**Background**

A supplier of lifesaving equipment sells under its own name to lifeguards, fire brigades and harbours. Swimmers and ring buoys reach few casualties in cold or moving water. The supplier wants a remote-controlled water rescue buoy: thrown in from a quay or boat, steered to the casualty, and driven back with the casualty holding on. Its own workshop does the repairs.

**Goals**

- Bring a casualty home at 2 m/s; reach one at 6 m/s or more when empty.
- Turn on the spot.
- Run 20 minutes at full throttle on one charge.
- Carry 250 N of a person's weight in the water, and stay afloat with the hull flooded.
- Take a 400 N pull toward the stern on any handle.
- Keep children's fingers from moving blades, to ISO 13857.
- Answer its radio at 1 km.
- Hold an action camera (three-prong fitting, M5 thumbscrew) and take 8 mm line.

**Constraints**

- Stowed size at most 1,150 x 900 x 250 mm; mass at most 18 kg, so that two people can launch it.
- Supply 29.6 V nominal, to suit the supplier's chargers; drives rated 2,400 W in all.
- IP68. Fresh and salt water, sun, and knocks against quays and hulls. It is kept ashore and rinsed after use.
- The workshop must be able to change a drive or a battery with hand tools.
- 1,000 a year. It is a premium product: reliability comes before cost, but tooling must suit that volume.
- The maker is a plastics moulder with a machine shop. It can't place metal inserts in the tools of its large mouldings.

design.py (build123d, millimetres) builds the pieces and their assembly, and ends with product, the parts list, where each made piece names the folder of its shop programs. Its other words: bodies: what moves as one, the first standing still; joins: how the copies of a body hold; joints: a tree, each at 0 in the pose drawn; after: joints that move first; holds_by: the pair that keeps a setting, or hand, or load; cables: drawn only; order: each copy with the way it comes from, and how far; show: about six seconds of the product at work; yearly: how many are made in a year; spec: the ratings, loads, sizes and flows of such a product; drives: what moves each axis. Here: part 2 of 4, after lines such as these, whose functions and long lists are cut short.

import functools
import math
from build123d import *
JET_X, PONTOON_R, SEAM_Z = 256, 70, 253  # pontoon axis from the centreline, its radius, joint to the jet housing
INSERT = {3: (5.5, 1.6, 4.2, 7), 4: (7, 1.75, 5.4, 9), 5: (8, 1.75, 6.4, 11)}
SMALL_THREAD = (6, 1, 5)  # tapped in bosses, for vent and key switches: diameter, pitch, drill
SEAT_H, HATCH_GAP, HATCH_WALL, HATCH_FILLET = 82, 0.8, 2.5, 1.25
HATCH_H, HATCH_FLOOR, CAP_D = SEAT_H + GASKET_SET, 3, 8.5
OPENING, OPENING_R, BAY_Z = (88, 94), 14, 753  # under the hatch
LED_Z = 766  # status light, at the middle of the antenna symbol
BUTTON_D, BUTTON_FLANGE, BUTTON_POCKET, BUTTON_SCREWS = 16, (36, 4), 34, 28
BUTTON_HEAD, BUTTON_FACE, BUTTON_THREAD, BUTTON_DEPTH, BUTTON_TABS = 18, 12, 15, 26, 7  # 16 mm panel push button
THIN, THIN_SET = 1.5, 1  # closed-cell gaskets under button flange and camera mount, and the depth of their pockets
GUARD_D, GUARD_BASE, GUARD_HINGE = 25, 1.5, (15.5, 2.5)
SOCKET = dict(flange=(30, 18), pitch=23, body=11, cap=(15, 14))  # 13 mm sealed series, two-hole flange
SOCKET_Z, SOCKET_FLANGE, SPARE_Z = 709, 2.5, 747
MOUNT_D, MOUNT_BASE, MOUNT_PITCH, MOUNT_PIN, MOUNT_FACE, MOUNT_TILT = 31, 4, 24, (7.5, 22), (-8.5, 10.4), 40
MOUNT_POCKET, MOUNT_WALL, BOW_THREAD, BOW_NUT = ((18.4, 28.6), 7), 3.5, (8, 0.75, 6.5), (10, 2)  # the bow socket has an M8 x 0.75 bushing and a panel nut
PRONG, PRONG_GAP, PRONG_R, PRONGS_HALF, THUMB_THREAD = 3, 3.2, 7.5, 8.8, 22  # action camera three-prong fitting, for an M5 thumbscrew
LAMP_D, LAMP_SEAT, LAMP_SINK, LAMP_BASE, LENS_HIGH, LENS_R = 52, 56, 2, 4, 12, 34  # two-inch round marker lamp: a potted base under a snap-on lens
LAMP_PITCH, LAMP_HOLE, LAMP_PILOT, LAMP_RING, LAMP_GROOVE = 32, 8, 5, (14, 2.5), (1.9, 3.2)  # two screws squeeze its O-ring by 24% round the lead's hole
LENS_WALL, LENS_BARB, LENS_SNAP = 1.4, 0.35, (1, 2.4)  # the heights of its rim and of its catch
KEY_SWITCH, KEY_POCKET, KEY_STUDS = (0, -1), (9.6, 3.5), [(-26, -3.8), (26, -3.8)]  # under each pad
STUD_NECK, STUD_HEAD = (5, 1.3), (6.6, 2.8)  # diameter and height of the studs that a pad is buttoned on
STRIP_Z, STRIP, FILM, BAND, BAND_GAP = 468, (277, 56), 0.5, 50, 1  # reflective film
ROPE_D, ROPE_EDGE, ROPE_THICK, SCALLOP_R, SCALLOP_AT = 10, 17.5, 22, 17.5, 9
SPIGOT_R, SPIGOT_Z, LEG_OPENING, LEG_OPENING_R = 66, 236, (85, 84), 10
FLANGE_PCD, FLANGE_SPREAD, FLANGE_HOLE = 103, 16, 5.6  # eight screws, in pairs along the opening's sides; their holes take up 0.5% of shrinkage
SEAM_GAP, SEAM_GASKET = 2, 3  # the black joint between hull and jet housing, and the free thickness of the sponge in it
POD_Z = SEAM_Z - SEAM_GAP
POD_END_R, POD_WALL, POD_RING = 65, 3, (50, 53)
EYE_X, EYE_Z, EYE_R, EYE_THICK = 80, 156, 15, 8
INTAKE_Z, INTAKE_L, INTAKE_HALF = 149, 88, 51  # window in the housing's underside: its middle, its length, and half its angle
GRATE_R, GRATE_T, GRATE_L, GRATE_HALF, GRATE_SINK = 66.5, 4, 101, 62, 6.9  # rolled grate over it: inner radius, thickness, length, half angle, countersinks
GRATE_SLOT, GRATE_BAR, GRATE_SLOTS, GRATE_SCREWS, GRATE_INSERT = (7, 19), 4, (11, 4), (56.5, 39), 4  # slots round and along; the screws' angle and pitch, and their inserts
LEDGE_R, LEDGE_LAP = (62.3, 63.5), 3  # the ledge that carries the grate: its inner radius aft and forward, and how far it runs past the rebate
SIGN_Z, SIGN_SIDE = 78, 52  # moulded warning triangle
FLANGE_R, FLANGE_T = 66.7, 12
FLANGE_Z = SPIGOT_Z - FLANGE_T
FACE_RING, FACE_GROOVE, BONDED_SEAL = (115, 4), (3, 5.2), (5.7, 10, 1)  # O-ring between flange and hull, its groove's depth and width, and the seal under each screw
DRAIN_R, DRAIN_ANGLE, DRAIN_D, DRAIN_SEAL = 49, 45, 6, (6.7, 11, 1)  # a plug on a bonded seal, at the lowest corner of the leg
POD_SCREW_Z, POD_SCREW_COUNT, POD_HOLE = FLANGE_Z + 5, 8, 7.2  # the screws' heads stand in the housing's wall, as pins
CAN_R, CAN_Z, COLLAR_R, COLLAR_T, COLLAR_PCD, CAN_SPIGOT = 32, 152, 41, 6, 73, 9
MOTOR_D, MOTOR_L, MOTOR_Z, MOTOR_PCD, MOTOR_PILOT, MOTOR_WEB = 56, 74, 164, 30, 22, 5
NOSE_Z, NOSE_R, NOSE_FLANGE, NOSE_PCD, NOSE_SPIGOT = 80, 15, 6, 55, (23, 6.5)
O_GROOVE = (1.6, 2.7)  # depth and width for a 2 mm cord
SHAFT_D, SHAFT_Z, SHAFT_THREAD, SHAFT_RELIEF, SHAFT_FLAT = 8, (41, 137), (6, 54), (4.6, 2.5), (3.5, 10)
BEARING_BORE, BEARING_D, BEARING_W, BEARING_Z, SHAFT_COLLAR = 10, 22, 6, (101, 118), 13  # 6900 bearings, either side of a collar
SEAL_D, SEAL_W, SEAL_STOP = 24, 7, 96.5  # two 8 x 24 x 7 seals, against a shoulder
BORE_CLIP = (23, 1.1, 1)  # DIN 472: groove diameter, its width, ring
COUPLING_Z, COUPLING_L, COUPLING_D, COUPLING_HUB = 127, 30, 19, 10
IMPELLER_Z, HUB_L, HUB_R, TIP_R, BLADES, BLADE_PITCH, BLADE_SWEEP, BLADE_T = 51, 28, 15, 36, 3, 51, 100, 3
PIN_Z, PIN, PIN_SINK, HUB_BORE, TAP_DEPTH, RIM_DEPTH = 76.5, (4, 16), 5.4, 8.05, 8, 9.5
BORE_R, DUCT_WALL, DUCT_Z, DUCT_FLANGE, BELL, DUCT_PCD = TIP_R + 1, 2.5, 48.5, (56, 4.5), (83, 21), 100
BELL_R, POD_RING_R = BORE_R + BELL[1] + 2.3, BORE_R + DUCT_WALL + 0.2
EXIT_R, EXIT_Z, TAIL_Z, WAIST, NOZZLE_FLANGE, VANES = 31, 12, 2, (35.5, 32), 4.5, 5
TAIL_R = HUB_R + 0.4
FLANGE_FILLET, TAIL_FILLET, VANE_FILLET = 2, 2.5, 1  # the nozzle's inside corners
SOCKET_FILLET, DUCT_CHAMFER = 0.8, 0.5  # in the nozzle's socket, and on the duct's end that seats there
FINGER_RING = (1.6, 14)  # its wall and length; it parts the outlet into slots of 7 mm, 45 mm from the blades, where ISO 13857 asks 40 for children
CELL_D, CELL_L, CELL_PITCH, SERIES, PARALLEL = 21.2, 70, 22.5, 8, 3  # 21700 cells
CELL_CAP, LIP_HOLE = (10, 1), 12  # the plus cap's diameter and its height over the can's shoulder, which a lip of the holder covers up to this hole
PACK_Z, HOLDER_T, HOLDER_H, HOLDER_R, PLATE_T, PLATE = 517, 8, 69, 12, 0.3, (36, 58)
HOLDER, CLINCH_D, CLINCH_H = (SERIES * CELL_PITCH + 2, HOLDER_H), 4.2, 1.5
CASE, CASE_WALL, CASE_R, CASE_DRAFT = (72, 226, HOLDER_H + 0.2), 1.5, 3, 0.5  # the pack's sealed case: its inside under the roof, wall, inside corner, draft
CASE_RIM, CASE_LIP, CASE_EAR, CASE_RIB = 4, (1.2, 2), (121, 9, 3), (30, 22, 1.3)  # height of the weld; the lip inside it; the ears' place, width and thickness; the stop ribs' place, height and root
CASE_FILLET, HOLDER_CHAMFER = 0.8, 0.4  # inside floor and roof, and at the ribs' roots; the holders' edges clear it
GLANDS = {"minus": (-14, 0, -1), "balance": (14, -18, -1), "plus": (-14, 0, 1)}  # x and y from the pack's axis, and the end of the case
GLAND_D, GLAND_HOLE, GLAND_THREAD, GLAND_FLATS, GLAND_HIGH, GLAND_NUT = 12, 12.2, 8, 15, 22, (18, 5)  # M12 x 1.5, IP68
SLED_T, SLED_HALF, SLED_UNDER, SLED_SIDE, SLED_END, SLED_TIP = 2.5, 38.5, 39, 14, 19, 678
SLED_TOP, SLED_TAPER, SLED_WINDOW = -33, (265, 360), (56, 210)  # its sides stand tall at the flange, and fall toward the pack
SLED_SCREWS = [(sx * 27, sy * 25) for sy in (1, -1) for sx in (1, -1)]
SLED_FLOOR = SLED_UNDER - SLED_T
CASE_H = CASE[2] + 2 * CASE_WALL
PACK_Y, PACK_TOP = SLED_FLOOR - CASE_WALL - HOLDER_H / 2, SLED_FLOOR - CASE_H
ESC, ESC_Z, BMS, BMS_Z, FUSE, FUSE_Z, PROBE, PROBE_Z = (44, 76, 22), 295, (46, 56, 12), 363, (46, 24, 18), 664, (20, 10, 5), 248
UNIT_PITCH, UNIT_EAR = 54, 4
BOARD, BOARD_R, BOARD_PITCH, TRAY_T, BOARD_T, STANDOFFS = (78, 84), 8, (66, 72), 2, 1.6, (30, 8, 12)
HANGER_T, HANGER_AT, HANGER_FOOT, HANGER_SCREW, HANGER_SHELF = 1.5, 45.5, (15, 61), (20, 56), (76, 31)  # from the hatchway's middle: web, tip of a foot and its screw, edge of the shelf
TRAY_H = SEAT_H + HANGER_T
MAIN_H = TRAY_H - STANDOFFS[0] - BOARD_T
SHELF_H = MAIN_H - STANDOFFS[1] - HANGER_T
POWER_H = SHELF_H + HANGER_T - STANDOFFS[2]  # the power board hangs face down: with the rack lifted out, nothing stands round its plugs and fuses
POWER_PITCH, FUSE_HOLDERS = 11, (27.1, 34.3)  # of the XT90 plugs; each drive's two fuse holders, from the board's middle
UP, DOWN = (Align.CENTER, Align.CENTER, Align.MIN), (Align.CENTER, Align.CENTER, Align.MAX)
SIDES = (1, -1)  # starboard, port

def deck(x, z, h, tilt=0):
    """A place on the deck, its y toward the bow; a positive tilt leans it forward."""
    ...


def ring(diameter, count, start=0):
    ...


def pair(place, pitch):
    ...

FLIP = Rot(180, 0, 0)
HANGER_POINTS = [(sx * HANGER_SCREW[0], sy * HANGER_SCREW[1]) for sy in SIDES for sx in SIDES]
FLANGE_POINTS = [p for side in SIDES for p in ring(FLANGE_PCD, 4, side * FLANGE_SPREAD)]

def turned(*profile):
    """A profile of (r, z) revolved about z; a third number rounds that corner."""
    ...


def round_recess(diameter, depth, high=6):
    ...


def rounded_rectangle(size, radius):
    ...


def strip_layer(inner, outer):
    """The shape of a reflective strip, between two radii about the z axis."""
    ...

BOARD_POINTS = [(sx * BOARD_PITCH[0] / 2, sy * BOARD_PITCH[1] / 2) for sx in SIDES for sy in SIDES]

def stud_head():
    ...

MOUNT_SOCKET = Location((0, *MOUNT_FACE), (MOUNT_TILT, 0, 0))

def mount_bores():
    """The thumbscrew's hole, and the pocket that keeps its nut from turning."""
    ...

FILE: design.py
def mount_room():
    """Under the camera mount: the gasket's pocket, and a hollow for the socket's leads whose sides keep its nut from turning."""
    with BuildPart() as room:
        with BuildSketch():
            RectangleRounded(BOW_NUT[0] + 0.6, 22, 1.5)
        extrude(amount=11.5, taper=1)
        split(bisect_by=Plane(MOUNT_SOCKET).offset(-MOUNT_WALL), keep=Keep.BOTTOM)
        extrude(rounded_rectangle(*MOUNT_POCKET), amount=THIN_SET)
    return room.part


def camera_mount(drilled=True):
    y, z = MOUNT_PIN
    floor, top, r = z - PRONG_R - 1, z + PRONG_R - 0.5, PRONG_R - 0.5
    ramp = [tuple((MOUNT_SOCKET * Pos(0, run)).position)[1:] for run in (7.5, -10)]
    with BuildPart() as mount:
        with BuildSketch():
            with Locations((0, 0.5)):
                RectangleRounded(2 * PRONGS_HALF + 0.7, MOUNT_D - 1, 1.5)
        extrude(amount=top + 1, taper=1)
        with BuildSketch(Plane.YZ) as side:
            Polygon((-MOUNT_D, 0), (MOUNT_D, 0), (y + r + 0.2, floor), (y + r - 0.1, top), (y - r + 0.1, top), (y - r - 0.2, ramp[0][1]), *ramp, align=None)
            fillet(side.vertices().group_by(Axis.Y)[-1], r - 0.2)
        extrude(amount=MOUNT_D, both=True, mode=Mode.INTERSECT)
        with BuildSketch(Plane.XY.offset(floor)):
            with Locations(*pair(Pos(0, y + 2), PRONG + PRONG_GAP)):
                Rectangle(PRONG_GAP - 0.1, 2 * PRONG_R + 5)
        extrude(amount=top, taper=-0.6, mode=Mode.SUBTRACT)
        Cone(MOUNT_D / 2, MOUNT_D / 2 - 0.2, MOUNT_BASE, align=UP)
        add([mount_room(), mount_bores()], mode=Mode.SUBTRACT)
        with Locations(*pair(Pos(0, 0, MOUNT_BASE), MOUNT_PITCH)):
            Hole(1.7, MOUNT_BASE)
        if drilled:
            with Locations(MOUNT_SOCKET):
                Cylinder(BOW_THREAD[0] / 2 + 0.1, MOUNT_WALL + 1, align=DOWN, mode=Mode.SUBTRACT)
    return mount.part


def make_camera_mount():
    return camera_mount()


def make_mount_gasket():
    size, radius = MOUNT_POCKET
    with BuildPart() as gasket:
        with BuildSketch():
            RectangleRounded(*(side - 0.4 for side in size), radius - 0.2)
            Circle(5, mode=Mode.SUBTRACT)
        extrude(amount=THIN)
    return gasket.part


def make_button_gasket():
    with BuildPart() as gasket:
        with BuildSketch() as outline:
            Circle(BUTTON_POCKET / 2 - 0.3)
            with Locations(*pair(Pos(), BUTTON_SCREWS + 6)):
                SlotCenterToCenter(6, 3.4, mode=Mode.SUBTRACT)
            fillet(outline.vertices().filter_by(lambda v: abs(v.X) > BUTTON_SCREWS / 2 + 1), 1)
            Circle(BUTTON_D / 2 - 0.1, mode=Mode.SUBTRACT)
        extrude(amount=THIN)
    return gasket.part


def make_button_flange():
    diameter, thick = BUTTON_FLANGE
    with BuildPart() as flange:
        Cylinder(diameter / 2, thick, align=UP)
        Cylinder(BUTTON_POCKET / 2, THIN_SET, align=UP, mode=Mode.SUBTRACT)
        Cylinder(BUTTON_D / 2, thick, align=UP, mode=Mode.SUBTRACT)  # M16 x 1, for the push button
        with Locations(*pair(Pos(0, 0, thick), BUTTON_SCREWS)):
            CounterSinkHole(1.7, 3.4, counter_sink_angle=90)
    return flange.part


def make_reflective_strip():
    return strip_layer(PONTOON_R - FILM, PONTOON_R + 0.5)


def make_reflective_band():
    with BuildPart() as band:
        add(turned((PONTOON_R, 0), (PONTOON_R + FILM, 0), (PONTOON_R + FILM, BAND), (PONTOON_R, BAND)))
        Box(BAND_GAP, 2 * PONTOON_R, BAND, align=(Align.CENTER, Align.MIN, Align.MIN), mode=Mode.SUBTRACT)  # its ends meet underneath
    return band.part


# ---------------------------------------------------------------- jet housing, duct, nozzle and impeller
def make_seam_gasket():
    """Keeps air out of the jet's intake; drawn free, and squeezed by a third."""
    return tube(2 * SPIGOT_R, 2 * PONTOON_R - 0.4, SEAM_GASKET)


def pod_outside(grown=0):
    return turned((0, 0), (POD_END_R + grown, 0, 2.2), (PONTOON_R + grown, POD_Z - BAND), (PONTOON_R + grown, POD_Z), (0, POD_Z))


def under_pod(half, *profile):
    """A profile of (r, z) revolved this many degrees either way from the jet's underside."""
    with BuildPart() as sector:
        with BuildSketch(Plane.XZ.rotated((0, 0, 90 - half))):
            Polygon(*profile, align=None)
        revolve(axis=Axis.Z, revolution_arc=2 * half)
    return sector.part


GRATE_Z = (INTAKE_Z - GRATE_L / 2, INTAKE_Z + GRATE_L / 2)


def pod_rooms():
    """The housing's forward and aft rooms, either side of the ring that carries duct and nozzle; the grate's ledge runs aft to that ring, so that the core draws."""
    mouth, (aft, forward), end = PONTOON_R - POD_WALL + 0.1, POD_RING, GRATE_Z[1] + LEDGE_LAP
    with BuildPart() as ledge:
        add(under_pod(90, (LEDGE_R[0], forward), (PONTOON_R, forward), (PONTOON_R, end), (LEDGE_R[1], end)))
        split(bisect_by=Plane(Location((0, GRATE_R * math.cos(math.radians(GRATE_HALF)) - LEDGE_LAP, end), (-90.6, 0, 0))))
    with BuildPart() as room:
        add(turned((0, forward), (POD_END_R - POD_WALL + 0.9, forward, 1.5), (mouth - 0.45, POD_Z - BAND), (mouth, POD_Z), (0, POD_Z)))
        add(ledge.part, mode=Mode.SUBTRACT)
    return room.part, turned((0, 0), (POD_END_R - POD_WALL + 0.4, 0), (POD_END_R - POD_WALL - 0.05, aft, 1.5), (POD_RING_R, aft), (POD_RING_R, forward), (0, forward))


def on_grate(angle, z, r=GRATE_R):
    """A place on the jet's underside, this many degrees from its middle; z of it points outward."""
    return Rot(0, 0, angle) * Location((0, r, z), (-90, 0, 0))


POD_SCREWS = [p * Pos(0, 0, POD_SCREW_Z) * Rot(0, 90, 0) for p in ring(2 * FLANGE_R, POD_SCREW_COUNT)]
GRATE_HOLES = [(side * GRATE_SCREWS[0], INTAKE_Z + k * GRATE_SCREWS[1]) for side in SIDES for k in (-1, 0, 1)]
GRATE_PITCH = math.degrees((GRATE_SLOT[0] + GRATE_BAR) / (GRATE_R + GRATE_T / 2))
GRATE_GRID = [((i - (GRATE_SLOTS[0] - 1) / 2) * GRATE_PITCH, INTAKE_Z + (k - (GRATE_SLOTS[1] - 1) / 2) * (GRATE_SLOT[1] + GRATE_BAR)) for i in range(GRATE_SLOTS[0]) for k in range(GRATE_SLOTS[1])]
GRATE_POINTS = [on_grate(*hole) for hole in GRATE_HOLES]


def make_intake_grate():
    """A stone that presses on one bar is carried by its neighbours too: it bears 420 N there before it yields, and then bends and stays whole."""
    (aft, forward), outer = GRATE_Z, GRATE_R + GRATE_T
    with BuildPart() as grate:
        add(under_pod(GRATE_HALF, (GRATE_R, aft), (outer, aft), (outer, forward), (GRATE_R, forward)))
        with BuildSketch(*[Plane(on_grate(*spot)) for spot in GRATE_GRID]):
            RectangleRounded(*GRATE_SLOT, 2)
        extrude(amount=GRATE_T + 1, both=True, mode=Mode.SUBTRACT)
        with Locations(*[p * Pos(0, 0, GRATE_T) for p in GRATE_POINTS]):
            CounterSinkHole(1.7, GRATE_SINK / 2, GRATE_T + 1, counter_sink_angle=90)
    return grate.part


def jet_housing(side, drilled=True):
    with BuildPart() as sign:
        with BuildSketch(Plane(deck(0, SIGN_Z, 0))) as figure:
            RegularPolygon(SIGN_SIDE / math.sqrt(3), 3, rotation=90)
            fillet(figure.vertices(), 3)
            RegularPolygon(SIGN_SIDE / math.sqrt(3) - 5, 3, rotation=90, mode=Mode.SUBTRACT)
            with PolarLocations(5.5, 3, 90):
                Ellipse(4.5, 2.5)
        extrude(amount=PONTOON_R + 5)
        add(pod_outside(0.6), mode=Mode.INTERSECT)
    with BuildPart() as eye:
        with BuildSketch(Plane.XZ) as web:
            with BuildLine():
                tip = CenterArc((side * EYE_X, EYE_Z), EYE_R, 90 - 90 * side - 52, 104)
                ends = sorted((tip @ 0, tip @ 1), key=lambda p: p.Y)
                Polyline(ends[0], (side * (EYE_X - 20), EYE_Z - 32), (side * (EYE_X - 20), EYE_Z + 32), ends[1])
            make_face()
        extrude(amount=EYE_THICK / 2, both=True)
        fillet([e for face in eye.faces().filter_by(Axis.Y) for e in face.edges()], 2.5)
        with BuildSketch(Plane.XZ.offset(EYE_THICK / 2)):
            add(web.sketch_local)
            offset(amount=-3.2)
            with Locations((0, EYE_Z)):
                Rectangle(2 * PONTOON_R - 1, SEAM_Z, mode=Mode.SUBTRACT)
        dish = extrude(amount=-1.9, taper=10, mode=Mode.PRIVATE)
        add([dish, dish.mirror(Plane.XZ), deck(side * EYE_X, EYE_Z, 0) * turned((0, -3), (ROPE_D / 2 + 1, -3), (ROPE_D / 2, -0.5), (ROPE_D / 2, 0.5), (ROPE_D / 2 + 1, 3), (0, 3))], mode=Mode.SUBTRACT)
    inner, outer, end, half = LEDGE_R[0] - 1, PONTOON_R + 1, GRATE_Z[1] + 0.3, INTAKE_L / 2
    rebate = under_pod(GRATE_HALF + 0.3, (GRATE_R, POD_RING[1]), (outer, POD_RING[1]), (outer, end + 0.2), (GRATE_R, end))  # the housing's taper runs it out aft
    window = under_pod(INTAKE_HALF, (inner, INTAKE_Z - half), (outer, INTAKE_Z - half - 0.4), (outer, INTAKE_Z + half + 0.4), (inner, INTAKE_Z + half))
    with BuildPart() as housing:
        add([pod_outside(), sign.part, eye.part])
        add(list(pod_rooms()), mode=Mode.SUBTRACT)
        add([rebate, window], mode=Mode.SUBTRACT)  # for the intake's grate
        with Locations(*[Pos(0, 0, POD_RING[0]) * p for p in ring(DUCT_PCD, 6)]):
            Cylinder(2.25, POD_RING[1] - POD_RING[0], align=UP, mode=Mode.SUBTRACT)
        if drilled:
            add([p * round_recess(POD_HOLE, 1) for p in POD_SCREWS], mode=Mode.SUBTRACT)  # the reflective band covers and seals these
            add([p * round_recess(GRATE_INSERT, POD_WALL + 2) for p in GRATE_POINTS], mode=Mode.SUBTRACT)  # for M3 heat-set inserts
    return housing.part


def make_starboard_jet_housing():
    return jet_housing(1)


def make_port_jet_housing():
    return jet_housing(-1)


def duct_bore():
    """The water's way through the duct: a bell mouth, and the tube in which the impeller runs."""
    throat, flare = BELL
    with BuildPart() as bore:
        with BuildSketch(Plane.XZ):
            with BuildLine():
                bell = RadiusArc((BORE_R + 0.35, throat), (BORE_R + 0.35 + flare, throat + flare), flare)
                Polyline(bell @ 1, (0, throat + flare), (0, DUCT_Z), (BORE_R, DUCT_Z), bell @ 0)
            make_face()
        revolve(axis=Axis.Z)
    return bore.part


DUCT_POINTS = [Pos(0, 0, POD_RING[1]) * p for p in ring(DUCT_PCD, 6)]


def make_duct():
    (throat, flare), (rim, thick), z = BELL, DUCT_FLANGE, POD_RING[1]
    outer = BORE_R + DUCT_WALL
    with BuildPart() as duct:
        add(turned((0, DUCT_Z), (outer - DUCT_CHAMFER, DUCT_Z), (outer, DUCT_Z + DUCT_CHAMFER), (outer + 0.05, z), (rim, z), (rim, z + thick - 0.6), (outer + 0.1, z + thick, 1), (outer + 0.35, throat + flare - DUCT_WALL - 1, flare - DUCT_WALL - 1),
                   (BELL_R, throat + flare - DUCT_WALL), (BELL_R, throat + flare), (0, throat + flare)))
        add(duct_bore(), mode=Mode.SUBTRACT)
        with Locations(*DUCT_POINTS):
            Cylinder(2.5, thick, align=UP, mode=Mode.SUBTRACT)  # for M4 heat-set inserts
    return duct.part


TAIL_ROOM = [(HUB_R - 2.6, EXIT_Z + 1.2, TAIL_FILLET), (2, TAIL_Z + 2.4), (0, TAIL_Z + 2.4)]


def make_nozzle():
    """The jet leaves round a tail cone, through 1900 mm2 of slots between vanes and a finger ring."""
    top, under, outer, (thick, long), (waist, waist_z) = POD_RING[0], POD_RING[0] - NOZZLE_FLANGE, BORE_R + DUCT_WALL, FINGER_RING, WAIST
    guard = (TAIL_R + EXIT_R) / 2
    with BuildPart() as vane:
        with BuildSketch(Plane.YZ):
            Polygon((-1, EXIT_Z), (1, EXIT_Z), (0.65, DUCT_Z - 1), (-0.65, DUCT_Z - 1), align=None)
        extrude(amount=BORE_R + 5)
        add(turned((HUB_R - 0.5, EXIT_Z), (EXIT_R + 1, EXIT_Z), (waist + 1, waist_z), (BORE_R + 1, DUCT_Z), (HUB_R - 0.5, DUCT_Z)), mode=Mode.INTERSECT)
    with BuildPart() as nozzle:
        add(turned((EXIT_R, EXIT_Z), (EXIT_R + DUCT_WALL, EXIT_Z), (waist + DUCT_WALL, waist_z), (outer, under - 3), (outer + 1.5, under, FLANGE_FILLET), (DUCT_FLANGE[0] - 0.04, under), (DUCT_FLANGE[0], top),
                   (outer + 0.25, top), (outer + 0.2, DUCT_Z, SOCKET_FILLET), (BORE_R, DUCT_Z), WAIST))
        add(turned((0, TAIL_Z), (3, TAIL_Z), (TAIL_R, EXIT_Z), (HUB_R, DUCT_Z), (HUB_R - 2.2, DUCT_Z), *TAIL_ROOM))
        add(turned((guard - thick / 2, EXIT_Z), (guard + thick / 2, EXIT_Z), (guard + thick / 2 - 0.2, EXIT_Z + long), (guard - thick / 2 + 0.2, EXIT_Z + long)))
        with PolarLocations(0, VANES, 18):
            add(vane.part)
        fillet(nozzle.edges(Select.NEW).filter_by(lambda e: e.bounding_box().size.Z > long - 1), VANE_FILLET)
        with Locations(*[Pos(0, 0, top) * p for p in ring(DUCT_PCD, 6)]):
            Hole(2.25, NOZZLE_FLANGE)
    return nozzle.part


def blade_height(hand, angle):
    """The height of a blade's middle; angle 0 is halfway along it."""
    return HUB_L / 2 + hand * angle * BLADE_PITCH / 360

def impeller(hand, bored=True):
    """Three helical blades on a hub; hand 1 is right-handed."""
    def section(t):
        z, half = blade_height(hand, t * BLADE_SWEEP / 2), BLADE_T / 2 * (1 - 0.45 * t * t)
        corners = [(HUB_R - 1, 0, z - 1.3 * half), (TIP_R, 0, z - 0.85 * half), (TIP_R, 0, z + 0.85 * half), (HUB_R - 1, 0, z + 1.3 * half)]
        return Wire.make_polygon(corners).rotate(Axis.Z, t * BLADE_SWEEP / 2)

    blade = Solid.make_loft([section(k / 5) for k in range(-5, 6)])
    with BuildPart() as part:
        Cylinder(HUB_R, HUB_L, align=UP, rotation=(0, 0, 60))
        with PolarLocations(0, BLADES):
            add(blade)
        with Locations((0, 0, PIN_Z - IMPELLER_Z - PIN[0] / 2)):
            Box(PIN[1] + 2, PIN[0] + 0.2, HUB_L, align=UP, mode=Mode.SUBTRACT)  # for the drive pin
        if bored:
            Cylinder(HUB_BORE / 2, HUB_L, align=UP, mode=Mode.SUBTRACT)
    return part.part


def make_starboard_impeller():
    return impeller(1)


def make_port_impeller():
    return impeller(-1)


# ---------------------------------------------------------------- drive
def grooved(r, z):
    """An O-ring groove in a profile that rises along a spigot of radius r."""
    deep, wide = O_GROOVE
    return [(r, z - wide / 2), (r - deep, z - wide / 2), (r - deep, z + wide / 2), (r, z + wide / 2)]


def blind(thread, depth):
    """A tapped hole down from z = 0, with the drill's run-out and point."""
    core = {3: 2.5, 4: 3.3}[thread] / 2
    floor = depth + 1.5
    return turned((0, 0), (thread / 2, 0), (thread / 2, -depth), (core, -depth), (core, -floor), (0, -floor - 0.6 * core))


NOSE_RING_Z, CAN_RING_Z = CAN_Z + 3, FLANGE_Z + 4.5
COLLAR_POINTS, NOSE_POINTS, MOTOR_POINTS = ring(COLLAR_PCD, 4), ring(NOSE_PCD, 4, 45), ring(MOTOR_PCD, 4)
RIM_POINTS = [Pos(0, 0, -FLANGE_Z) * p for p in POD_SCREWS]
DRAIN_POINT = Rot(0, 0, DRAIN_ANGLE) * Pos(DRAIN_R, 0)


def make_drive_flange():
    with BuildPart() as flange:
        add(turned((CAN_R + 1, 0), (FLANGE_R - 1, 0), (FLANGE_R, 1), (FLANGE_R, FLANGE_T - 0.5), (FLANGE_R - 0.5, FLANGE_T), (CAN_R + 0.5, FLANGE_T), (CAN_R, FLANGE_T - 0.5), (CAN_R, 1)))
        with BuildSketch(Plane.XY.offset(FLANGE_T)):
            Circle(FACE_RING[0] / 2 + FACE_GROOVE[1])
            Circle(FACE_RING[0] / 2, mode=Mode.SUBTRACT)
        extrude(amount=-FACE_GROOVE[0], mode=Mode.SUBTRACT)
        with Locations(*FLANGE_POINTS):
            Cylinder(FLANGE_HOLE / 2, FLANGE_T, align=UP, mode=Mode.SUBTRACT)
        with Locations(DRAIN_POINT):
            Cylinder(DRAIN_D / 2, FLANGE_T, align=UP, mode=Mode.SUBTRACT)  # M6
        add([*(p * FLIP * blind(4, TAP_DEPTH) for p in COLLAR_POINTS), *(Pos(x, y, FLANGE_T) * blind(4, TAP_DEPTH) for x, y in SLED_SCREWS), *(p * blind(4, RIM_DEPTH) for p in RIM_POINTS)], mode=Mode.SUBTRACT)
    return flange.part


CAN_FIT, NOSE_FIT, MOTOR_BORE, PILOT_BORE = CAN_R - 0.03, NOSE_SPIGOT[0] - 0.025, MOTOR_D / 2 + 0.05, MOTOR_PILOT / 2 + 0.025
CAN_TOP, NOSE_TOP, SHOULDER_Z = FLANGE_Z + CAN_SPIGOT, CAN_Z + NOSE_SPIGOT[1], BEARING_Z[1] + BEARING_W
NOSE_OUTSIDE = [(NOSE_R - 0.5, NOSE_Z), (NOSE_R, NOSE_Z + 0.5), (NOSE_R, BEARING_Z[1]), (NOSE_R + 8, CAN_Z - NOSE_FLANGE), (CAN_R - 0.5, CAN_Z - NOSE_FLANGE)]
NOSE_BORE = [(SEAL_D / 2 + 0.5, NOSE_Z), (SEAL_D / 2, NOSE_Z + 1.5), (SEAL_D / 2, SEAL_STOP), (BEARING_D / 2 + 0.3, SEAL_STOP), (BEARING_D / 2, SEAL_STOP + 0.6),
             (BEARING_D / 2, SHOULDER_Z), (BEARING_D / 2 - 1.2, SHOULDER_Z)]
NOSE_CHAMBER = [(19.5, NOSE_TOP), (19.5, CAN_Z), (12, CAN_Z - 18), (12, SHOULDER_Z + 2), (BEARING_D / 2 - 1.2, SHOULDER_Z + 2)]


def make_motor_housing():
    """A can that the intake flow washes; the motor is screwed to its web."""
    web, register = MOTOR_Z - MOTOR_WEB, NOSE_SPIGOT[0]
    with BuildPart() as can:
        add(turned((register + 0.8, CAN_Z), (CAN_R - 0.5, CAN_Z), (CAN_R, CAN_Z + 0.5), (CAN_R, FLANGE_Z - COLLAR_T), (COLLAR_R, FLANGE_Z - COLLAR_T), (COLLAR_R, FLANGE_Z), (CAN_FIT, FLANGE_Z),
                   *grooved(CAN_FIT, CAN_RING_Z), (CAN_FIT, CAN_TOP - 0.8), (CAN_FIT - 0.8, CAN_TOP), (MOTOR_BORE + 0.5, CAN_TOP), (MOTOR_BORE, CAN_TOP - 0.5), (MOTOR_BORE, MOTOR_Z, 0.8),
                   (PILOT_BORE, MOTOR_Z), (PILOT_BORE, web), (register, web), (register, CAN_Z + 0.8)))
        with Locations(*[Pos(0, 0, FLANGE_Z) * p for p in COLLAR_POINTS], *[Pos(0, 0, MOTOR_Z) * p for p in MOTOR_POINTS]):
            Hole(2.25, COLLAR_T)
        add([Pos(0, 0, CAN_Z) * p * FLIP * blind(3, TAP_DEPTH) for p in NOSE_POINTS], mode=Mode.SUBTRACT)
    return can.part


def make_bearing_housing():
    """The jet's nose: a bore for two seals, a smaller one for circlip and bearings, and the coupling's chamber."""
    with BuildPart() as nose:
        add(turned(*NOSE_OUTSIDE, (CAN_R, CAN_Z - NOSE_FLANGE + 0.5), (CAN_R, CAN_Z), (NOSE_FIT, CAN_Z), *grooved(NOSE_FIT, NOSE_RING_Z), (NOSE_FIT, NOSE_TOP - 0.8), (NOSE_FIT - 0.8, NOSE_TOP),
                   *NOSE_CHAMBER, *reversed(NOSE_BORE)))
        with Locations((0, 0, BEARING_Z[0])):
            Cylinder(BORE_CLIP[0] / 2, BORE_CLIP[1], align=DOWN, mode=Mode.SUBTRACT)
        with Locations(*[Pos(0, 0, CAN_Z) * p for p in NOSE_POINTS]):
            Hole(1.7, NOSE_FLANGE)
    return nose.part


COLLAR_Z, SEAT_Z = (BEARING_Z[0] + BEARING_W, BEARING_Z[1]), (BEARING_Z[0] - 1, SHOULDER_Z + 1)  # ends of the shaft's collar, and of its two bearing seats
PIN_MOUTHS = [Location((side * SHAFT_D / 2, 0, PIN_Z), (0, side * 90, 0)) for side in SIDES]


def make_impeller_shaft():
    """The bearings pass clear over the seals' track, and stop at the collar. The track is ground under size and hard chromed, and is drawn as plated."""
    (aft, forward), (thread, step), r, seat, collar = SHAFT_Z, SHAFT_THREAD, SHAFT_D / 2, BEARING_BORE / 2, SHAFT_COLLAR / 2
    neck, relief = SHAFT_RELIEF[0] / 2, step - SHAFT_RELIEF[1]
    middle = [(r, SEAT_Z[0]), (seat - 0.5, SEAT_Z[0]), (seat, SEAT_Z[0] + 0.5), (seat, COLLAR_Z[0]), (collar, COLLAR_Z[0]), (collar, COLLAR_Z[1]), (seat, COLLAR_Z[1]), (seat, SEAT_Z[1] - 0.5), (seat - 0.5, SEAT_Z[1]), (r, SEAT_Z[1])]
    with BuildPart() as shaft:
        add(turned((0, aft), (thread / 2 - 0.7, aft), (thread / 2, aft + 0.7), (thread / 2, relief), (neck, relief), (neck, step), (r - 0.7, step), (r, step + 2), *middle, (r, forward - 0.5), (r - 0.5, forward), (0, forward)))
        with Locations((SHAFT_FLAT[0], 0, forward)):
            Box(2, SHAFT_D, SHAFT_FLAT[1], align=(Align.MIN, Align.CENTER, Align.MAX), mode=Mode.SUBTRACT)
        with Locations(*PIN_MOUTHS):  # sunk, so that the seals' lips pass unharmed
            CounterSinkHole(PIN[0] / 2, PIN_SINK / 2, counter_sink_angle=90)
    return shaft.part


OUTER_SPACER = (19, BEARING_D - 0.1, COLLAR_Z[1] - COLLAR_Z[0])


def tube(bore, diameter, length):
    with BuildPart() as part:
        Cylinder(diameter / 2, length, align=UP)
        Cylinder(bore / 2, length, align=UP, mode=Mode.SUBTRACT)
    return part.part


def make_outer_spacer():
    return tube(*OUTER_SPACER)


# ---------------------------------------------------------------- battery and electronics
SLED_Z = FLANGE_Z + FLANGE_T
CELL_POINTS = [((i - (SERIES - 1) / 2) * CELL_PITCH, (k - (PARALLEL - 1) / 2) * CELL_PITCH) for i in range(SERIES) for k in range(PARALLEL)]
UNIT_POINTS = [(side * UNIT_PITCH / 2, z) for z in (ESC_Z, BMS_Z, FUSE_Z) for side in SIDES]
EAR_POINTS = [(side * UNIT_PITCH / 2, end * CASE_EAR[0]) for end in SIDES for side in SIDES]
NUT_POINTS = [*UNIT_POINTS, *((x, PACK_Z + y) for x, y in EAR_POINTS)]
SLED_RELIEF, SLED_END_HALF, MOTOR_RELIEF = 2 * SLED_T, SLED_HALF - 5, MOTOR_D / 2 + 1
SIDE_TAB = (SLED_TOP, SLED_UNDER - SLED_END - 1.5)  # from and to y
SLED_EDGE = [(SLED_TOP, SLED_Z + SLED_RELIEF), (SLED_TOP, SLED_TAPER[0]), (SLED_UNDER - SLED_SIDE, SLED_TAPER[1]), (SLED_UNDER - SLED_SIDE, SLED_TIP)]


def sled_tab():
    """Section of a tab that turns in from a wall at x = 0 and lies on the flange at y = 0."""
    with BuildSketch() as section:
        with Locations((-SLED_END, SLED_RELIEF)):
            RectangleRounded(2 * SLED_END, 4 * SLED_RELIEF, 2 * SLED_T, align=(Align.CENTER, Align.MIN))
        with Locations((-SLED_END, SLED_RELIEF + SLED_T)):
            RectangleRounded(2 * (SLED_END - SLED_T), 4 * SLED_RELIEF, SLED_T, align=(Align.CENTER, Align.MIN), mode=Mode.SUBTRACT)
        with Locations((0, SLED_RELIEF)):
            Rectangle(SLED_END, SLED_RELIEF, align=(Align.MAX, Align.MIN), mode=Mode.INTERSECT)
    return Pos(0, -SLED_RELIEF) * section.sketch


def make_sled():
    """A channel that carries leak probe, controller, protection board, pack and fuse; three tabs, bedded in thermal paste, screw it to the wetted flange."""
    outer, start, tab = SLED_HALF + SLED_T, SLED_Z + SLED_RELIEF, sled_tab()
    with BuildPart() as sled:
        with BuildSketch(Plane.XY.offset(start)):
            with Locations((0, SLED_UNDER - 2 * outer)):
                RectangleRounded(2 * outer, 4 * outer, 2 * SLED_T)
                RectangleRounded(2 * SLED_HALF, 4 * outer - 2 * SLED_T, SLED_T, mode=Mode.SUBTRACT)
        extrude(amount=SLED_TIP - start)
        with BuildSketch(Plane.YZ):
            Polygon(*SLED_EDGE, (SLED_UNDER + 1, SLED_TIP), (SLED_UNDER + 1, start), align=None)
        extrude(amount=outer + 1, both=True, mode=Mode.INTERSECT)
        extrude(Plane.YZ * Pos(SLED_UNDER, SLED_Z) * tab, amount=SLED_END_HALF, both=True)
        for side in SIDES:
            extrude(Plane((side * outer, sum(SIDE_TAB) / 2, SLED_Z), x_dir=(side, 0, 0), z_dir=(0, -side, 0)) * tab, amount=(SIDE_TAB[1] - SIDE_TAB[0]) / 2, both=True)
        with Locations((0, 0, SLED_Z)):
            Cylinder(MOTOR_RELIEF, SLED_T, align=UP, mode=Mode.SUBTRACT)
            with Locations(*SLED_SCREWS):
                Cylinder(2.25, SLED_T, align=UP, mode=Mode.SUBTRACT)
        with Locations(*[deck(x, z, -SLED_UNDER) for x, z in NUT_POINTS]):
            Cylinder(CLINCH_D / 2, SLED_T, align=UP, mode=Mode.SUBTRACT)  # for M3 clinch nuts
        extrude(deck(0, PACK_Z, -SLED_UNDER) * rounded_rectangle(SLED_WINDOW, 10), amount=SLED_T, mode=Mode.SUBTRACT)
    return sled.part


def make_cell_holder():
    """x along the pack, y toward the sled's floor; the cells' ends lie in z = 0. At each plus end a lip lies between the can's shoulder and the plate."""
    plus = [p for k, p in enumerate(CELL_POINTS) if k // PARALLEL % 2]
    with BuildPart() as holder:
        with BuildSketch():
            RectangleRounded(*HOLDER, HOLDER_R)
        extrude(amount=-HOLDER_T, taper=0.8)
        chamfer(holder.faces().sort_by(Axis.Z)[-1].edges(), HOLDER_CHAMFER)
        with Locations(*CELL_POINTS):
            Cone(CELL_D / 2 + 0.19, CELL_D / 2 + 0.05, HOLDER_T, align=DOWN, mode=Mode.SUBTRACT)
        with Locations(*plus):
            Cylinder(CELL_D / 2 + 0.3, CELL_CAP[1], align=DOWN)
            Cylinder(LIP_HOLE / 2, CELL_CAP[1], align=DOWN, mode=Mode.SUBTRACT)
        with GridLocations(CELL_PITCH, CELL_PITCH, SERIES - 1, PARALLEL - 1):
            Cone(3.9, 3.7, HOLDER_T, align=DOWN, mode=Mode.SUBTRACT)
        with Locations(*GridLocations(CELL_PITCH, HOLDER_H - 7, SERIES - 1, 2), *GridLocations(HOLDER[0] - 7, CELL_PITCH, 2, PARALLEL - 1)):
            Cone(2.1, 1.9, HOLDER_T, align=DOWN, mode=Mode.SUBTRACT)
    return holder.part


def case_plan(z, grown=0):
    """The inside of the pack's cover at this height over the sled's floor; x across, y along the pack."""
    by = grown + (CASE_H - CASE_WALL - z) * math.tan(math.radians(CASE_DRAFT))
    return Pos(0, 0, z) * rounded_rectangle([size + 2 * by for size in CASE[:2]], CASE_R + by)


def gland_place(x, y, end):
    """On the cover's end wall, pointing out of it."""
    z = SLED_FLOOR - PACK_Y - y
    return Location((x, end * (CASE[1] / 2 + CASE_WALL + (CASE_H - CASE_WALL - z) * math.tan(math.radians(CASE_DRAFT))), z), (end * (CASE_DRAFT - 90), 0, 0))


GLAND_POINTS = [gland_place(*spot) for spot in GLANDS.values()]


def cover_room():
    """Inside the pack's cover; four ribs stop the holders' ends."""
    (x, high, root), roof = CASE_RIB, CASE_H - CASE_WALL
    with BuildPart() as room:
        loft([case_plan(CASE_RIM), case_plan(roof)], ruled=True)
        with BuildSketch(Plane.XY.offset(roof)):
            with GridLocations(2 * x, CASE[1], 2, 2):
                Rectangle(root, CASE[1] - HOLDER[0])
        extrude(amount=-high, taper=CASE_DRAFT, mode=Mode.SUBTRACT)
        roots = room.edges(Select.NEW).filter_by(lambda e: e.bounding_box().size.Z > high / 2 and abs(e.center().Y) > CASE[1] / 2)
        fillet(room.faces().sort_by(Axis.Z)[-1].edges() + roots, CASE_FILLET)
    return room.part


def pack_cover(drilled=True):
    """Welded on its base, it keeps a flooded leg from the cells; the leads leave through glands."""
    room = cover_room()
    with BuildPart() as cover:
        loft([case_plan(CASE_RIM, CASE_WALL), case_plan(CASE_H, CASE_WALL)], ruled=True)
        fillet(cover.faces().sort_by(Axis.Z)[-1].edges(), CASE_FILLET + CASE_WALL)
        add(room, mode=Mode.SUBTRACT)
        if drilled:
            add([p * round_recess(GLAND_HOLE, CASE_WALL + 1) for p in GLAND_POINTS], mode=Mode.SUBTRACT)
    return cover.part


def make_pack_cover():
    return pack_cover()


def ear_plan():
    wide = CASE_EAR[1]
    with BuildSketch() as plan:
        with Locations(*[(x, y - math.copysign(wide / 2, y)) for x, y in EAR_POINTS]):
            SlotCenterToCenter(wide, wide, rotation=90)
    return plan.sketch


def base_room():
    thick, high = CASE_LIP
    with BuildPart() as room:
        extrude(Pos(0, 0, high) * case_plan(CASE_RIM, -0.05 - thick), amount=CASE_WALL - CASE_RIM - high, taper=1)
        fillet(room.faces().sort_by(Axis.Z)[0].edges(), CASE_FILLET)
    return room.part


def make_pack_base():
    """A shallow tray with four ears; its lip locates the cover. The ridge that melts in the weld is left out"""
    room, ears = base_room(), ear_plan()
    with BuildPart() as base:
        extrude(case_plan(CASE_RIM, CASE_WALL), amount=-CASE_RIM, taper=1)
        fillet(base.faces().sort_by(Axis.Z)[0].edges(), SLED_T)
        extrude(case_plan(CASE_RIM, -0.05), amount=CASE_LIP[1], taper=1)
        extrude(ears, amount=CASE_EAR[2])
        add(room, mode=Mode.SUBTRACT)
        with Locations(*EAR_POINTS):
            Cylinder(1.7, CASE_EAR[2], align=UP, mode=Mode.SUBTRACT)
    return base.part


def make_link_plate():
    """Joins three cells to the next three."""
    with BuildPart() as plate:
        with BuildSketch():
            RectangleRounded(*PLATE, 4)
            Circle(1.5, mode=Mode.SUBTRACT)  # for the balance lead
        extrude(amount=PLATE_T)
    return plate.part


END_PLATE, END_TAB = (PLATE[0] - CELL_PITCH, PLATE[1]), (18, 14)


def make_end_plate():
    """The pack's pole, with a tab for its lead."""
    with BuildPart() as plate:
        with BuildSketch():
            RectangleRounded(*END_PLATE, 4)
            with Locations((END_TAB[0] / 2, 0)):
                RectangleRounded(END_TAB[0] + 10, END_TAB[1], 3)
            with Locations((END_TAB[0], 0)):
                Circle(2, mode=Mode.SUBTRACT)
        extrude(amount=PLATE_T)
    return plate.part


INSULATOR = (HOLDER[0], PLATE[1] + 1.5)


def make_insulator():
    with BuildPart() as sheet:
        extrude(rounded_rectangle(INSULATOR, 5), amount=FILM)
    return sheet.part


HANGER_HALF = HANGER_SCREW[0] + HANGER_FOOT[0] / 2


def make_hanger():
    """A Z that hangs from the hatch's seat by two feet and carries one board over its shelf and one under it; y from the hatchway's middle, z up from the seat."""
    t, drop, (wide, edge), (foot, tip) = HANGER_T, SEAT_H - SHELF_H, HANGER_SHELF, HANGER_FOOT
    with BuildPart() as hanger:
        with BuildSketch(Plane.YZ) as section:
            Polygon((edge, -drop), (HANGER_AT, -drop), (HANGER_AT, 0), (tip, 0), (tip, t), (HANGER_AT - t, t), (HANGER_AT - t, t - drop), (edge, t - drop), align=None)
            for y, z, radius in ((HANGER_AT, -drop, 2 * t), (HANGER_AT - t, t - drop, t), (HANGER_AT, 0, t), (HANGER_AT - t, t, 2 * t)):
                fillet(section.vertices().sort_by_distance((y, z, 0))[0], radius)
        extrude(amount=HANGER_HALF, both=True)
        with BuildSketch(Plane.XY.offset(-drop)):
            with Locations((0, edge)):
                RectangleRounded(wide, HANGER_AT - 3 * t - edge, 2, align=(Align.CENTER, Align.MIN))
        extrude(amount=t)
        with BuildSketch():
            with Locations((0, tip)):
                RectangleRounded(2 * HANGER_HALF - 2 * foot, 2 * (tip - HANGER_AT - 3 * t), 2)
            with Locations(*HANGER_POINTS[:2]):
                Circle(1.7)
        extrude(amount=t, mode=Mode.SUBTRACT)
        with Locations(*[(x, y, -drop) for x, y in BOARD_POINTS if y > 0]):
            Cylinder(CLINCH_D / 2, t, align=UP, mode=Mode.SUBTRACT)  # for M3 clinch standoffs
    return hanger.part


def board(thick):
    with BuildPart() as plate:
        with BuildSketch():
            RectangleRounded(*BOARD, BOARD_R)
            with Locations(*BOARD_POINTS):
                Circle(1.6, mode=Mode.SUBTRACT)
        extrude(amount=thick)
    return plate.part


TRAY_SLOT = (24, 11, LED_Z - BAY_Z)


def make_antenna_tray():
    with BuildPart() as tray:
        add(board(TRAY_T))
        with BuildSketch():  # four ears lie on the hangers' feet
            with Locations(*pair(Pos(), 2 * HANGER_SCREW[0])):
                RectangleRounded(HANGER_FOOT[0], 2 * HANGER_FOOT[1], 4)
            with Locations(*HANGER_POINTS):
                Circle(1.7, mode=Mode.SUBTRACT)
        extrude(amount=TRAY_T)
        with BuildSketch():
            with Locations((0, TRAY_SLOT[2])):
                SlotOverall(*TRAY_SLOT[:2])  # cable way
        extrude(amount=TRAY_T, mode=Mode.SUBTRACT)
    return tray.part


def make_main_board():
    return board(BOARD_T)


def make_power_board():
    with BuildPart() as plate:
        add(board(BOARD_T))
        with Locations(*[(side * x, 0) for x in FUSE_HOLDERS for side in SIDES]):
            Cylinder(1.2, BOARD_T, align=UP, mode=Mode.SUBTRACT)  # for the holders' pegs
    return plate.part


# ---------------------------------------------------------------- bought parts
HEADS = {"ISO4762": {3: (5.5, 3, 2.5), 4: (7, 4, 3), 5: (8.5, 5, 4), 6: (10, 6, 5)}, "ISO7380": {3: (5.7, 1.65, 2), 4: (7.6, 2.2, 2.5)}, "ISO10642": {3: (6.72, 1.86, 2)}, "DIN7984": {4: (7, 2.8, 2.5)}}  # diameter, height, key


def screw(standard, d, length):
    """A socket screw; the face that bears lies in z = 0, or the top of a countersunk head."""
    across, high, key = HEADS[standard][d]
    r = across / 2
    cap = [(d / 2, 0), (r, 0), (r, 0.9 * high), (r - 0.1 * high, high), (0, high)]
    head = {"ISO4762": cap, "DIN7984": cap,
            "ISO7380": [(d / 2, 0), (r, 0), (r, 0.15 * high), (0.85 * r, 0.55 * high), (0.48 * r, high), (0, high)],
            "ISO10642": [(d / 2, -high), (r, 0), (0, 0)]}[standard]
    with BuildPart() as part:
        add(turned((0, -length), (0.38 * d, -length), (d / 2, 0.12 * d - length), *head))
        with BuildSketch(Plane.XY.offset(head[-1][1])):
            RegularPolygon(key / 2, 6, major_radius=False)
        extrude(amount=-0.55 * high, mode=Mode.SUBTRACT)
    return part.part


def make_set_screw():
    with BuildPart() as part:
        add(turned((0, -5), (1.55, -5), (2, -4.5), (2, 0), (0, 0)))
        with BuildSketch():
            RegularPolygon(1, 6, major_radius=False)
        extrude(amount=-2, mode=Mode.SUBTRACT)
    return part.part


def nut(d, flats, high):
    with BuildPart() as part:
        with BuildSketch():
            RegularPolygon(flats / 2, 6, major_radius=False)
            Circle(d / 2, mode=Mode.SUBTRACT)
        extrude(amount=high)
    return part.part


def tapping_insert(thread):
    outside, _, _, length = INSERT[thread]
    return turned((thread / 2, 0), (outside / 2, 0), (outside / 2, 0.7 - length), (outside / 2 - 0.7, -length), (thread / 2, -length))


def make_key_stud():
    with BuildPart() as stud:
        add(stud_head())
        Cylinder(1.5, 5, align=DOWN)
        with BuildSketch(Plane.XY.offset(STUD_HEAD[1])):
            RegularPolygon(1, 6, major_radius=False)
        extrude(amount=-1.5, mode=Mode.SUBTRACT)
    return stud.part


def heat_set_insert(thread, length):
    return turned((thread / 2, 0), (thread / 2 + 0.5, 0), (thread / 2 + 0.5, -length), (thread / 2, -length))


def lock_nut(d, flats, high):
    with BuildPart() as part:
        add(nut(d, flats, 5.2))
        add(turned((d / 2, 5.2), (0.47 * flats, 5.2), (0.47 * flats, high - 0.7), (0.4 * flats, high), (d / 2, high)))
    return part.part


def standoff(length):
    with BuildPart() as part:
        Cylinder(0.59 * 5.5, length, align=UP)
        chamfer(part.edges().filter_by(GeomType.CIRCLE), 0.44)
        with BuildSketch():
            RegularPolygon(2.75, 6, major_radius=False, rotation=30)
        extrude(amount=length, mode=Mode.INTERSECT)
        add(turned((0, 0), (1.175, 0), (1.175, -0.75), (1.5, -0.75), (1.5, -5.7), (1.2, -6), (0, -6)))
        with Locations((0, 0, length)):
            Hole(1.5, 6)
    return part.part


def make_clinch_nut():
    return turned((1.5, -0.9), (CLINCH_D / 2, -0.9), (CLINCH_D / 2, 0), (3.15, 0), (3.15, CLINCH_H), (1.5, CLINCH_H))


def bearing_ring(bore, diameter):
    return turned(*((r, z, 0.3) for r, z in ((bore / 2, 0), (diameter / 2, 0), (diameter / 2, BEARING_W), (bore / 2, BEARING_W))))


def o_ring(bore, cord=2):
    with BuildPart() as part:
        Torus((bore + cord) / 2, cord / 2)
    return part.part


def make_shaft_seal():
    """Both seals of a jet turn their open side to the water, with grease between them."""
    r, rim, w = SHAFT_D / 2, SEAL_D / 2, SEAL_W
    return turned((rim - 0.5, 0), (rim, 0.7), (rim, w - 0.7), (rim - 0.5, w), (rim - 1.8, w), (rim - 2, 2), (r + 2.1, 2), (r + 2.8, 4.5), (r + 2.1, w - 0.4), (r + 1.5, w - 0.4), (r, 5), (r + 1.4, 2), (r + 1.5, 0))


def make_bore_circlip():
    """Drawn sprung into its groove; it thins toward its lugs."""
    outer, lug, width, hole, gap = BORE_CLIP[0] / 2, 4.2, 2.5, 2, 5.1
    reach, across = outer - lug + hole, gap / 2 + hole
    turn = math.asin(across / reach)
    with BuildPart() as clip:
        with BuildSketch() as flat:
            Circle(outer + width)
            with Locations((0, -0.2 * width)):
                Circle(outer - 0.8 * width, mode=Mode.SUBTRACT)
            with Locations(Rot(0, 0, math.degrees(turn)) * Pos(-gap / 4, -outer)):
                Rectangle(2 * hole + gap / 2, 2 * lug)
            mirror(about=Plane.YZ)
            Circle(outer, mode=Mode.INTERSECT)
            Rectangle(gap, 2 * outer, align=(Align.CENTER, Align.MAX), mode=Mode.SUBTRACT)
            fillet(flat.vertices(), 0.2 * width)
            with Locations(*pair(Pos(0, -reach * math.cos(turn)), 2 * across)):
                Circle(hole / 2, mode=Mode.SUBTRACT)
        extrude(amount=BORE_CLIP[2])
    return clip.part


MOTOR_SHAFT = MOTOR_Z - COUPLING_Z - COUPLING_L + COUPLING_HUB


def make_motor_stator():
    r, pilot, shaft = MOTOR_D / 2, MOTOR_PILOT / 2, SHAFT_D / 2 + 0.03
    with BuildPart() as stator:
        add(turned((shaft, -2), (pilot, -2), (pilot, 0), (r - 1, 0), (r, 1), (r, MOTOR_L - 1), (r - 1, MOTOR_L), (0, MOTOR_L), (0, MOTOR_L - 3), (shaft, MOTOR_L - 3), (shaft, MOTOR_L - 10), (14.6, MOTOR_L - 10), (14.6, 10), (shaft, 10)))
        with Locations(*MOTOR_POINTS):
            Cylinder(2, 7, align=UP, mode=Mode.SUBTRACT)
    return stator.part


def make_motor_rotor():
    r = SHAFT_D / 2
    with BuildPart() as rotor:
        add(turned((0, -MOTOR_SHAFT), (r, -MOTOR_SHAFT), (r, 10.1), (6, 10.1), (6, 13), (14, 13), (14, MOTOR_L - 13), (6, MOTOR_L - 13), (6, MOTOR_L - 10.1), (r, MOTOR_L - 10.1), (r, MOTOR_L - 4), (0, MOTOR_L - 4)))
        with Locations((0, SHAFT_FLAT[0], -MOTOR_SHAFT)):
            Box(SHAFT_D, 2, 13, align=(Align.CENTER, Align.MIN, Align.MIN), mode=Mode.SUBTRACT)
    return rotor.part


def sectors(count, start):
    """Eighths of the coupling's section."""
    with BuildSketch() as section:
        with PolarLocations(0, count, start):
            Polygon((0, 0), (12, -12 * math.tan(math.pi / 8)), (12, 12 * math.tan(math.pi / 8)), align=None)
        Circle(COUPLING_D / 2, mode=Mode.INTERSECT)
        Circle(5, mode=Mode.SUBTRACT)
    return section.sketch


def make_coupling_hub():
    with BuildPart() as hub:
        add(tube(SHAFT_D + 0.02, COUPLING_D, COUPLING_HUB))
        with BuildSketch(Plane.XY.offset(COUPLING_HUB)):
            add(sectors(2, 0))
        extrude(amount=COUPLING_L - 2 * COUPLING_HUB - 1)
        with Locations((0, 0, COUPLING_HUB / 2)):
            Cylinder(2, COUPLING_D, align=UP, rotation=(0, 90, 0), mode=Mode.SUBTRACT)
    return hub.part


def make_coupling_spider():
    with BuildPart() as spider:
        with BuildSketch():
            add(sectors(4, 45))
            Circle(5)
        extrude(amount=COUPLING_L - 2 * COUPLING_HUB - 0.2)
    return spider.part


def make_cell():
    r, half, (cap, high) = CELL_D / 2, CELL_L / 2, CELL_CAP
    return turned((0, -half), (r, -half, 0.5), (r, half - high, 0.5), (cap / 2, half - high), (cap / 2, half), (0, half))


def make_gland():
    """Body, sealing ring, seal and dome nut are drawn in one"""
    r, dome, bore, hexagon, neck = GLAND_D / 2, 8.35, 3.3, 3.5, 5.5
    with BuildPart() as gland:
        add(turned((bore, -GLAND_THREAD), (r, -GLAND_THREAD), (r, neck), (dome, neck), (dome, GLAND_HIGH - 6), (dome - 0.4, GLAND_HIGH - 4.9), (r, GLAND_HIGH), (bore, GLAND_HIGH)))
        add(nut(2 * bore + 1, GLAND_FLATS, hexagon))
    return gland.part


def eared_box(size):
    """A closed box with two ears."""
    with BuildPart() as unit:
        Box(*size, align=UP)
        fillet(unit.edges().filter_by(Axis.Z), 3)
        with BuildSketch():
            SlotCenterToCenter(UNIT_PITCH, 10)
            with Locations(*pair(Pos(), UNIT_PITCH)):
                Circle(1.7, mode=Mode.SUBTRACT)
        extrude(amount=UNIT_EAR)
    return unit.part


SATELLITE, SATELLITE_Y, RECEIVER, RECEIVER_Y = (36, 36, 12), -14, (34, 16, 7), 30


def module(size):
    with BuildPart() as case:
        Box(*size, align=UP)
        fillet(case.edges().filter_by(Axis.Z), 3)
    return case.part


def make_status_light():
    return turned((0, -1), (1.9, -1), (1.9, 0), (1.5, 0), (1.5, 3, 1), (0, 3))


def make_screw_cap():
    return turned((0, 0), (CAP_D / 2, 0, 0.6), (CAP_D / 2, -4), (CAP_D / 2 - 1.2, -4), (CAP_D / 2 - 1.2, -1.5), (0, -1.5))


PLUG_LENGTH = 7


def screw_in(flats, high):
    """A hexagon head, with an O-ring in its underside that isn't drawn, on a threaded stem"""
    with BuildPart() as body:
        with BuildSketch():
            RegularPolygon(flats / 2, 6, major_radius=False)
        extrude(amount=high)
        Cylinder(SMALL_THREAD[0] / 2, PLUG_LENGTH, align=DOWN)
    return body.part


def make_vent():
    with BuildPart() as vent:
        add(screw_in(10, 2.4))
        with Locations((0, 0, -PLUG_LENGTH)):
            Cylinder(1.5, PLUG_LENGTH + 1.4, align=UP, mode=Mode.SUBTRACT)
    return vent.part


def make_key_switch():
    with BuildPart() as switch:
        add(screw_in(8, 2.7))
        Cylinder(1.5, KEY_POCKET[1], align=UP)
    return switch.part


def make_lamp():
    """The base, with its LEDs and its lead potted in; a pilot centres it in the hull's hole, and a bead holds the lens."""
    (deep, wide), (rim, catch), ring_r, pilot, bead = LAMP_GROOVE, LENS_SNAP, LAMP_RING[0] / 2, LAMP_HOLE / 2 - 0.2, LAMP_D / 2 - LENS_WALL - 0.05
    under = [(0, -LAMP_PILOT), (pilot - 0.5, -LAMP_PILOT), (pilot, 0.5 - LAMP_PILOT), (pilot, 0), (ring_r, 0), (ring_r, deep), (ring_r + wide, deep), (ring_r + wide, 0), (LAMP_SEAT / 2 - 0.2, 0)]
    groove = [(LAMP_D / 2 + 0.05, LAMP_BASE), (LAMP_D / 2 + 0.05, rim), (bead - LENS_BARB - 0.05, rim), (bead - LENS_BARB - 0.05, catch), (bead, catch), (bead, catch + 0.4), (bead - 0.7, LAMP_BASE)]
    with BuildPart() as base:
        add(turned(*under, (LAMP_SEAT / 2 - 0.2, LAMP_BASE, 0.5), *groove, (12, LAMP_BASE), (12, 2 * LAMP_BASE, 2), (0, 2 * LAMP_BASE)))
        with Locations(*pair(Pos(), LAMP_PITCH)):
            Cylinder(1.7, LAMP_BASE, align=UP, mode=Mode.SUBTRACT)
    return base.part


def make_lens():
    """A dome with concentric prisms; it snaps over the base's bead and hides the screws."""
    r, top, (rim, catch) = LAMP_D / 2, LAMP_BASE + LENS_HIGH, LENS_SNAP
    prisms = [(x, top - LENS_R + math.sqrt(LENS_R**2 - x * x) - 0.15 * (x % 2)) for x in range(24, 0, -1)]
    barb = r - LENS_WALL - 0.05 - LENS_BARB
    with BuildPart() as room:
        add(turned((0, rim), (barb + 0.4, rim), (barb, rim + 0.7), (barb, catch - 0.05), (r - LENS_WALL, catch - 0.05), (r - LENS_WALL, top), (0, top)))
        with Locations((0, 0, top - LENS_R)):
            Sphere(LENS_R - LENS_WALL, mode=Mode.INTERSECT)
    with BuildPart() as lens:
        add(turned((0, rim), (r, rim), (r, LAMP_BASE), *prisms, (0, top)))
        add(room.part, mode=Mode.SUBTRACT)
    return lens.part


def barrel(kind):
    """The threaded mouth of a sealed socket, with four contacts."""
    r = kind["cap"][0] / 2 - 1.5
    with BuildPart() as mouth:
        Cylinder(r, SOCKET_FLANGE + 8, align=UP)
        with Locations((0, 0, SOCKET_FLANGE + 8)), PolarLocations(r / 2, 4):
            Hole(r / 6, 6)
    return mouth.part


def flanged_socket(kind):
    length, width = kind["flange"]
    ear = length - kind["pitch"]
    lean = (width - ear) / kind["pitch"]  # sine of the angle of the flange's straight sides
    tangent = lambda x, r: (x + r * lean, r * math.sqrt(1 - lean * lean))
    (x1, y1), (x0, y0) = tangent(kind["pitch"] / 2, ear / 2 - 0.05), tangent(0, width / 2 - 0.05)
    cheek = [(x1, y1), (x0, y0), (-x0, y0), (-x1, y1)]
    with BuildPart() as socket:
        with BuildSketch():
            Circle(width / 2)
            SlotOverall(length, ear)
            Polygon(*cheek, *((-x, -y) for x, y in cheek), align=None)
            with Locations(*pair(Pos(), kind["pitch"])):
                Circle(1.6, mode=Mode.SUBTRACT)
        extrude(amount=SOCKET_FLANGE)
        add(barrel(kind))
        Cylinder(kind["body"] / 2, 14, align=DOWN)
    return socket.part


def make_bow_socket():
    with BuildPart() as socket:
        Cylinder(SOCKET["cap"][0] / 2, SOCKET_FLANGE, align=UP)
        add(barrel(SOCKET))
        Cylinder(BOW_THREAD[0] / 2, BOW_THREAD[2], align=DOWN)
    return socket.part


def socket_cap(kind):
    r, high = kind["cap"][0] / 2, kind["cap"][1] - SOCKET_FLANGE
    with BuildPart() as cap:
        add(turned((r - 1.5, 0), (r, 0), (r, high, 1), (r - 3, high), (r - 3, high + 0.6), (2, high + 0.6), (2, high + 2), (0, high + 2), (0, 8.5), (r - 1.5, 8.5)))
        with Locations((0, 0, 3)), PolarLocations(r + 0.5, 12):
            Cylinder(1, high, align=UP, mode=Mode.SUBTRACT)
    return cap.part

def make_button_body():
    r, head, well = BUTTON_D / 2, BUTTON_HEAD / 2, BUTTON_FACE / 2 + 0.1
    with BuildPart() as body:
        add(turned((0, -BUTTON_DEPTH), (r - 1, -BUTTON_DEPTH), (r - 1, -BUTTON_THREAD), (r, -BUTTON_THREAD), (r, 0), (head, 0), (head, 1.2), (head - 0.8, 2), (well, 2), (well, -3), (0, -3)))
        with Locations((0, 0, -BUTTON_DEPTH)), GridLocations(4, 0, 3, 1):
            Box(0.5, 2.8, BUTTON_TABS, align=DOWN)
    return body.part


def make_button():
    return turned((0, -0.5), (BUTTON_FACE / 2, -0.5), (BUTTON_FACE / 2, 2.3, 0.25), (0, 2.3))


def make_guard_base():
    with BuildPart() as base:
        add(tube(BUTTON_D + 0.2, GUARD_D, GUARD_BASE))
        with Locations((0, GUARD_HINGE[0], 0)):
            Box(6, 4, GUARD_BASE, align=(Align.CENTER, Align.MAX, Align.MIN))
        with Locations(Location((0, *GUARD_HINGE), (0, 90, 0))):
            Cylinder(2, 6)
            Cylinder(0.8, 14)
    return base.part


def make_guard_lid():
    r, z = GUARD_D / 2, GUARD_BASE
    with BuildPart() as lid:
        add(turned((r - 1.1, z), (r, z), (r, z + 7), (r - 1, z + 7), (r - 1, z + 12, 1.5), (0, z + 12), (0, z + 10.8), (r - 2.1, z + 10.8), (r - 2.1, z + 5.8), (r - 1.1, z + 5.8)))
        with Locations((0, -r, z + 5)):
            Box(7, 3, 1.5, align=(Align.CENTER, Align.MAX, Align.MIN))
            Box(7, 1.5, 1.5, align=(Align.CENTER, Align.MIN, Align.MIN))
        with Locations(*[(side * 5, *GUARD_HINGE) for side in SIDES]):
            with Locations((0, 0, 0.5)):
                Box(3.6, 4.7, 3, align=(Align.CENTER, Align.MAX, Align.CENTER))
            Cylinder(2, 3.6, rotation=(0, 90, 0))
            Cylinder(0.85, 3.6, rotation=(0, 90, 0), mode=Mode.SUBTRACT)
        Cylinder(r - 1.1, z + 5.8, align=UP, mode=Mode.SUBTRACT)
    return lid.part


def make_thumbscrew():
    """A waisted stem under a knob with four lobes."""
    with BuildPart() as knob:
        with BuildSketch(Plane.XZ):
            with BuildLine():
                stem = Spline((4.5, 0), (3.8, 11), (5.5, 20), (9.5, 26))
                Polyline(stem @ 1, (9.5, 28.5), (8.5, 29.5), (0, 29.5), (0, -THUMB_THREAD), (2, -THUMB_THREAD), (2.5, 0.5 - THUMB_THREAD), (2.5, 0), stem @ 0)
            make_face()
        revolve(axis=Axis.Z)
        with Locations((0, 0, 18)), PolarLocations(12.5, 4):
            Cylinder(6, 13, align=UP, mode=Mode.SUBTRACT)
    return knob.part


# ---------------------------------------------------------------- places of the parts
HATCH_PLACE = deck(0, 0, HATCH_H)
TRAY_PLACE, MAIN_PLACE = (deck(0, BAY_Z, h) for h in (TRAY_H, MAIN_H))
POWER_PLACE, SHELF_PLACE = deck(0, BAY_Z, POWER_H) * Rot(0, 180, 0), deck(0, BAY_Z, SHELF_H + HANGER_T)
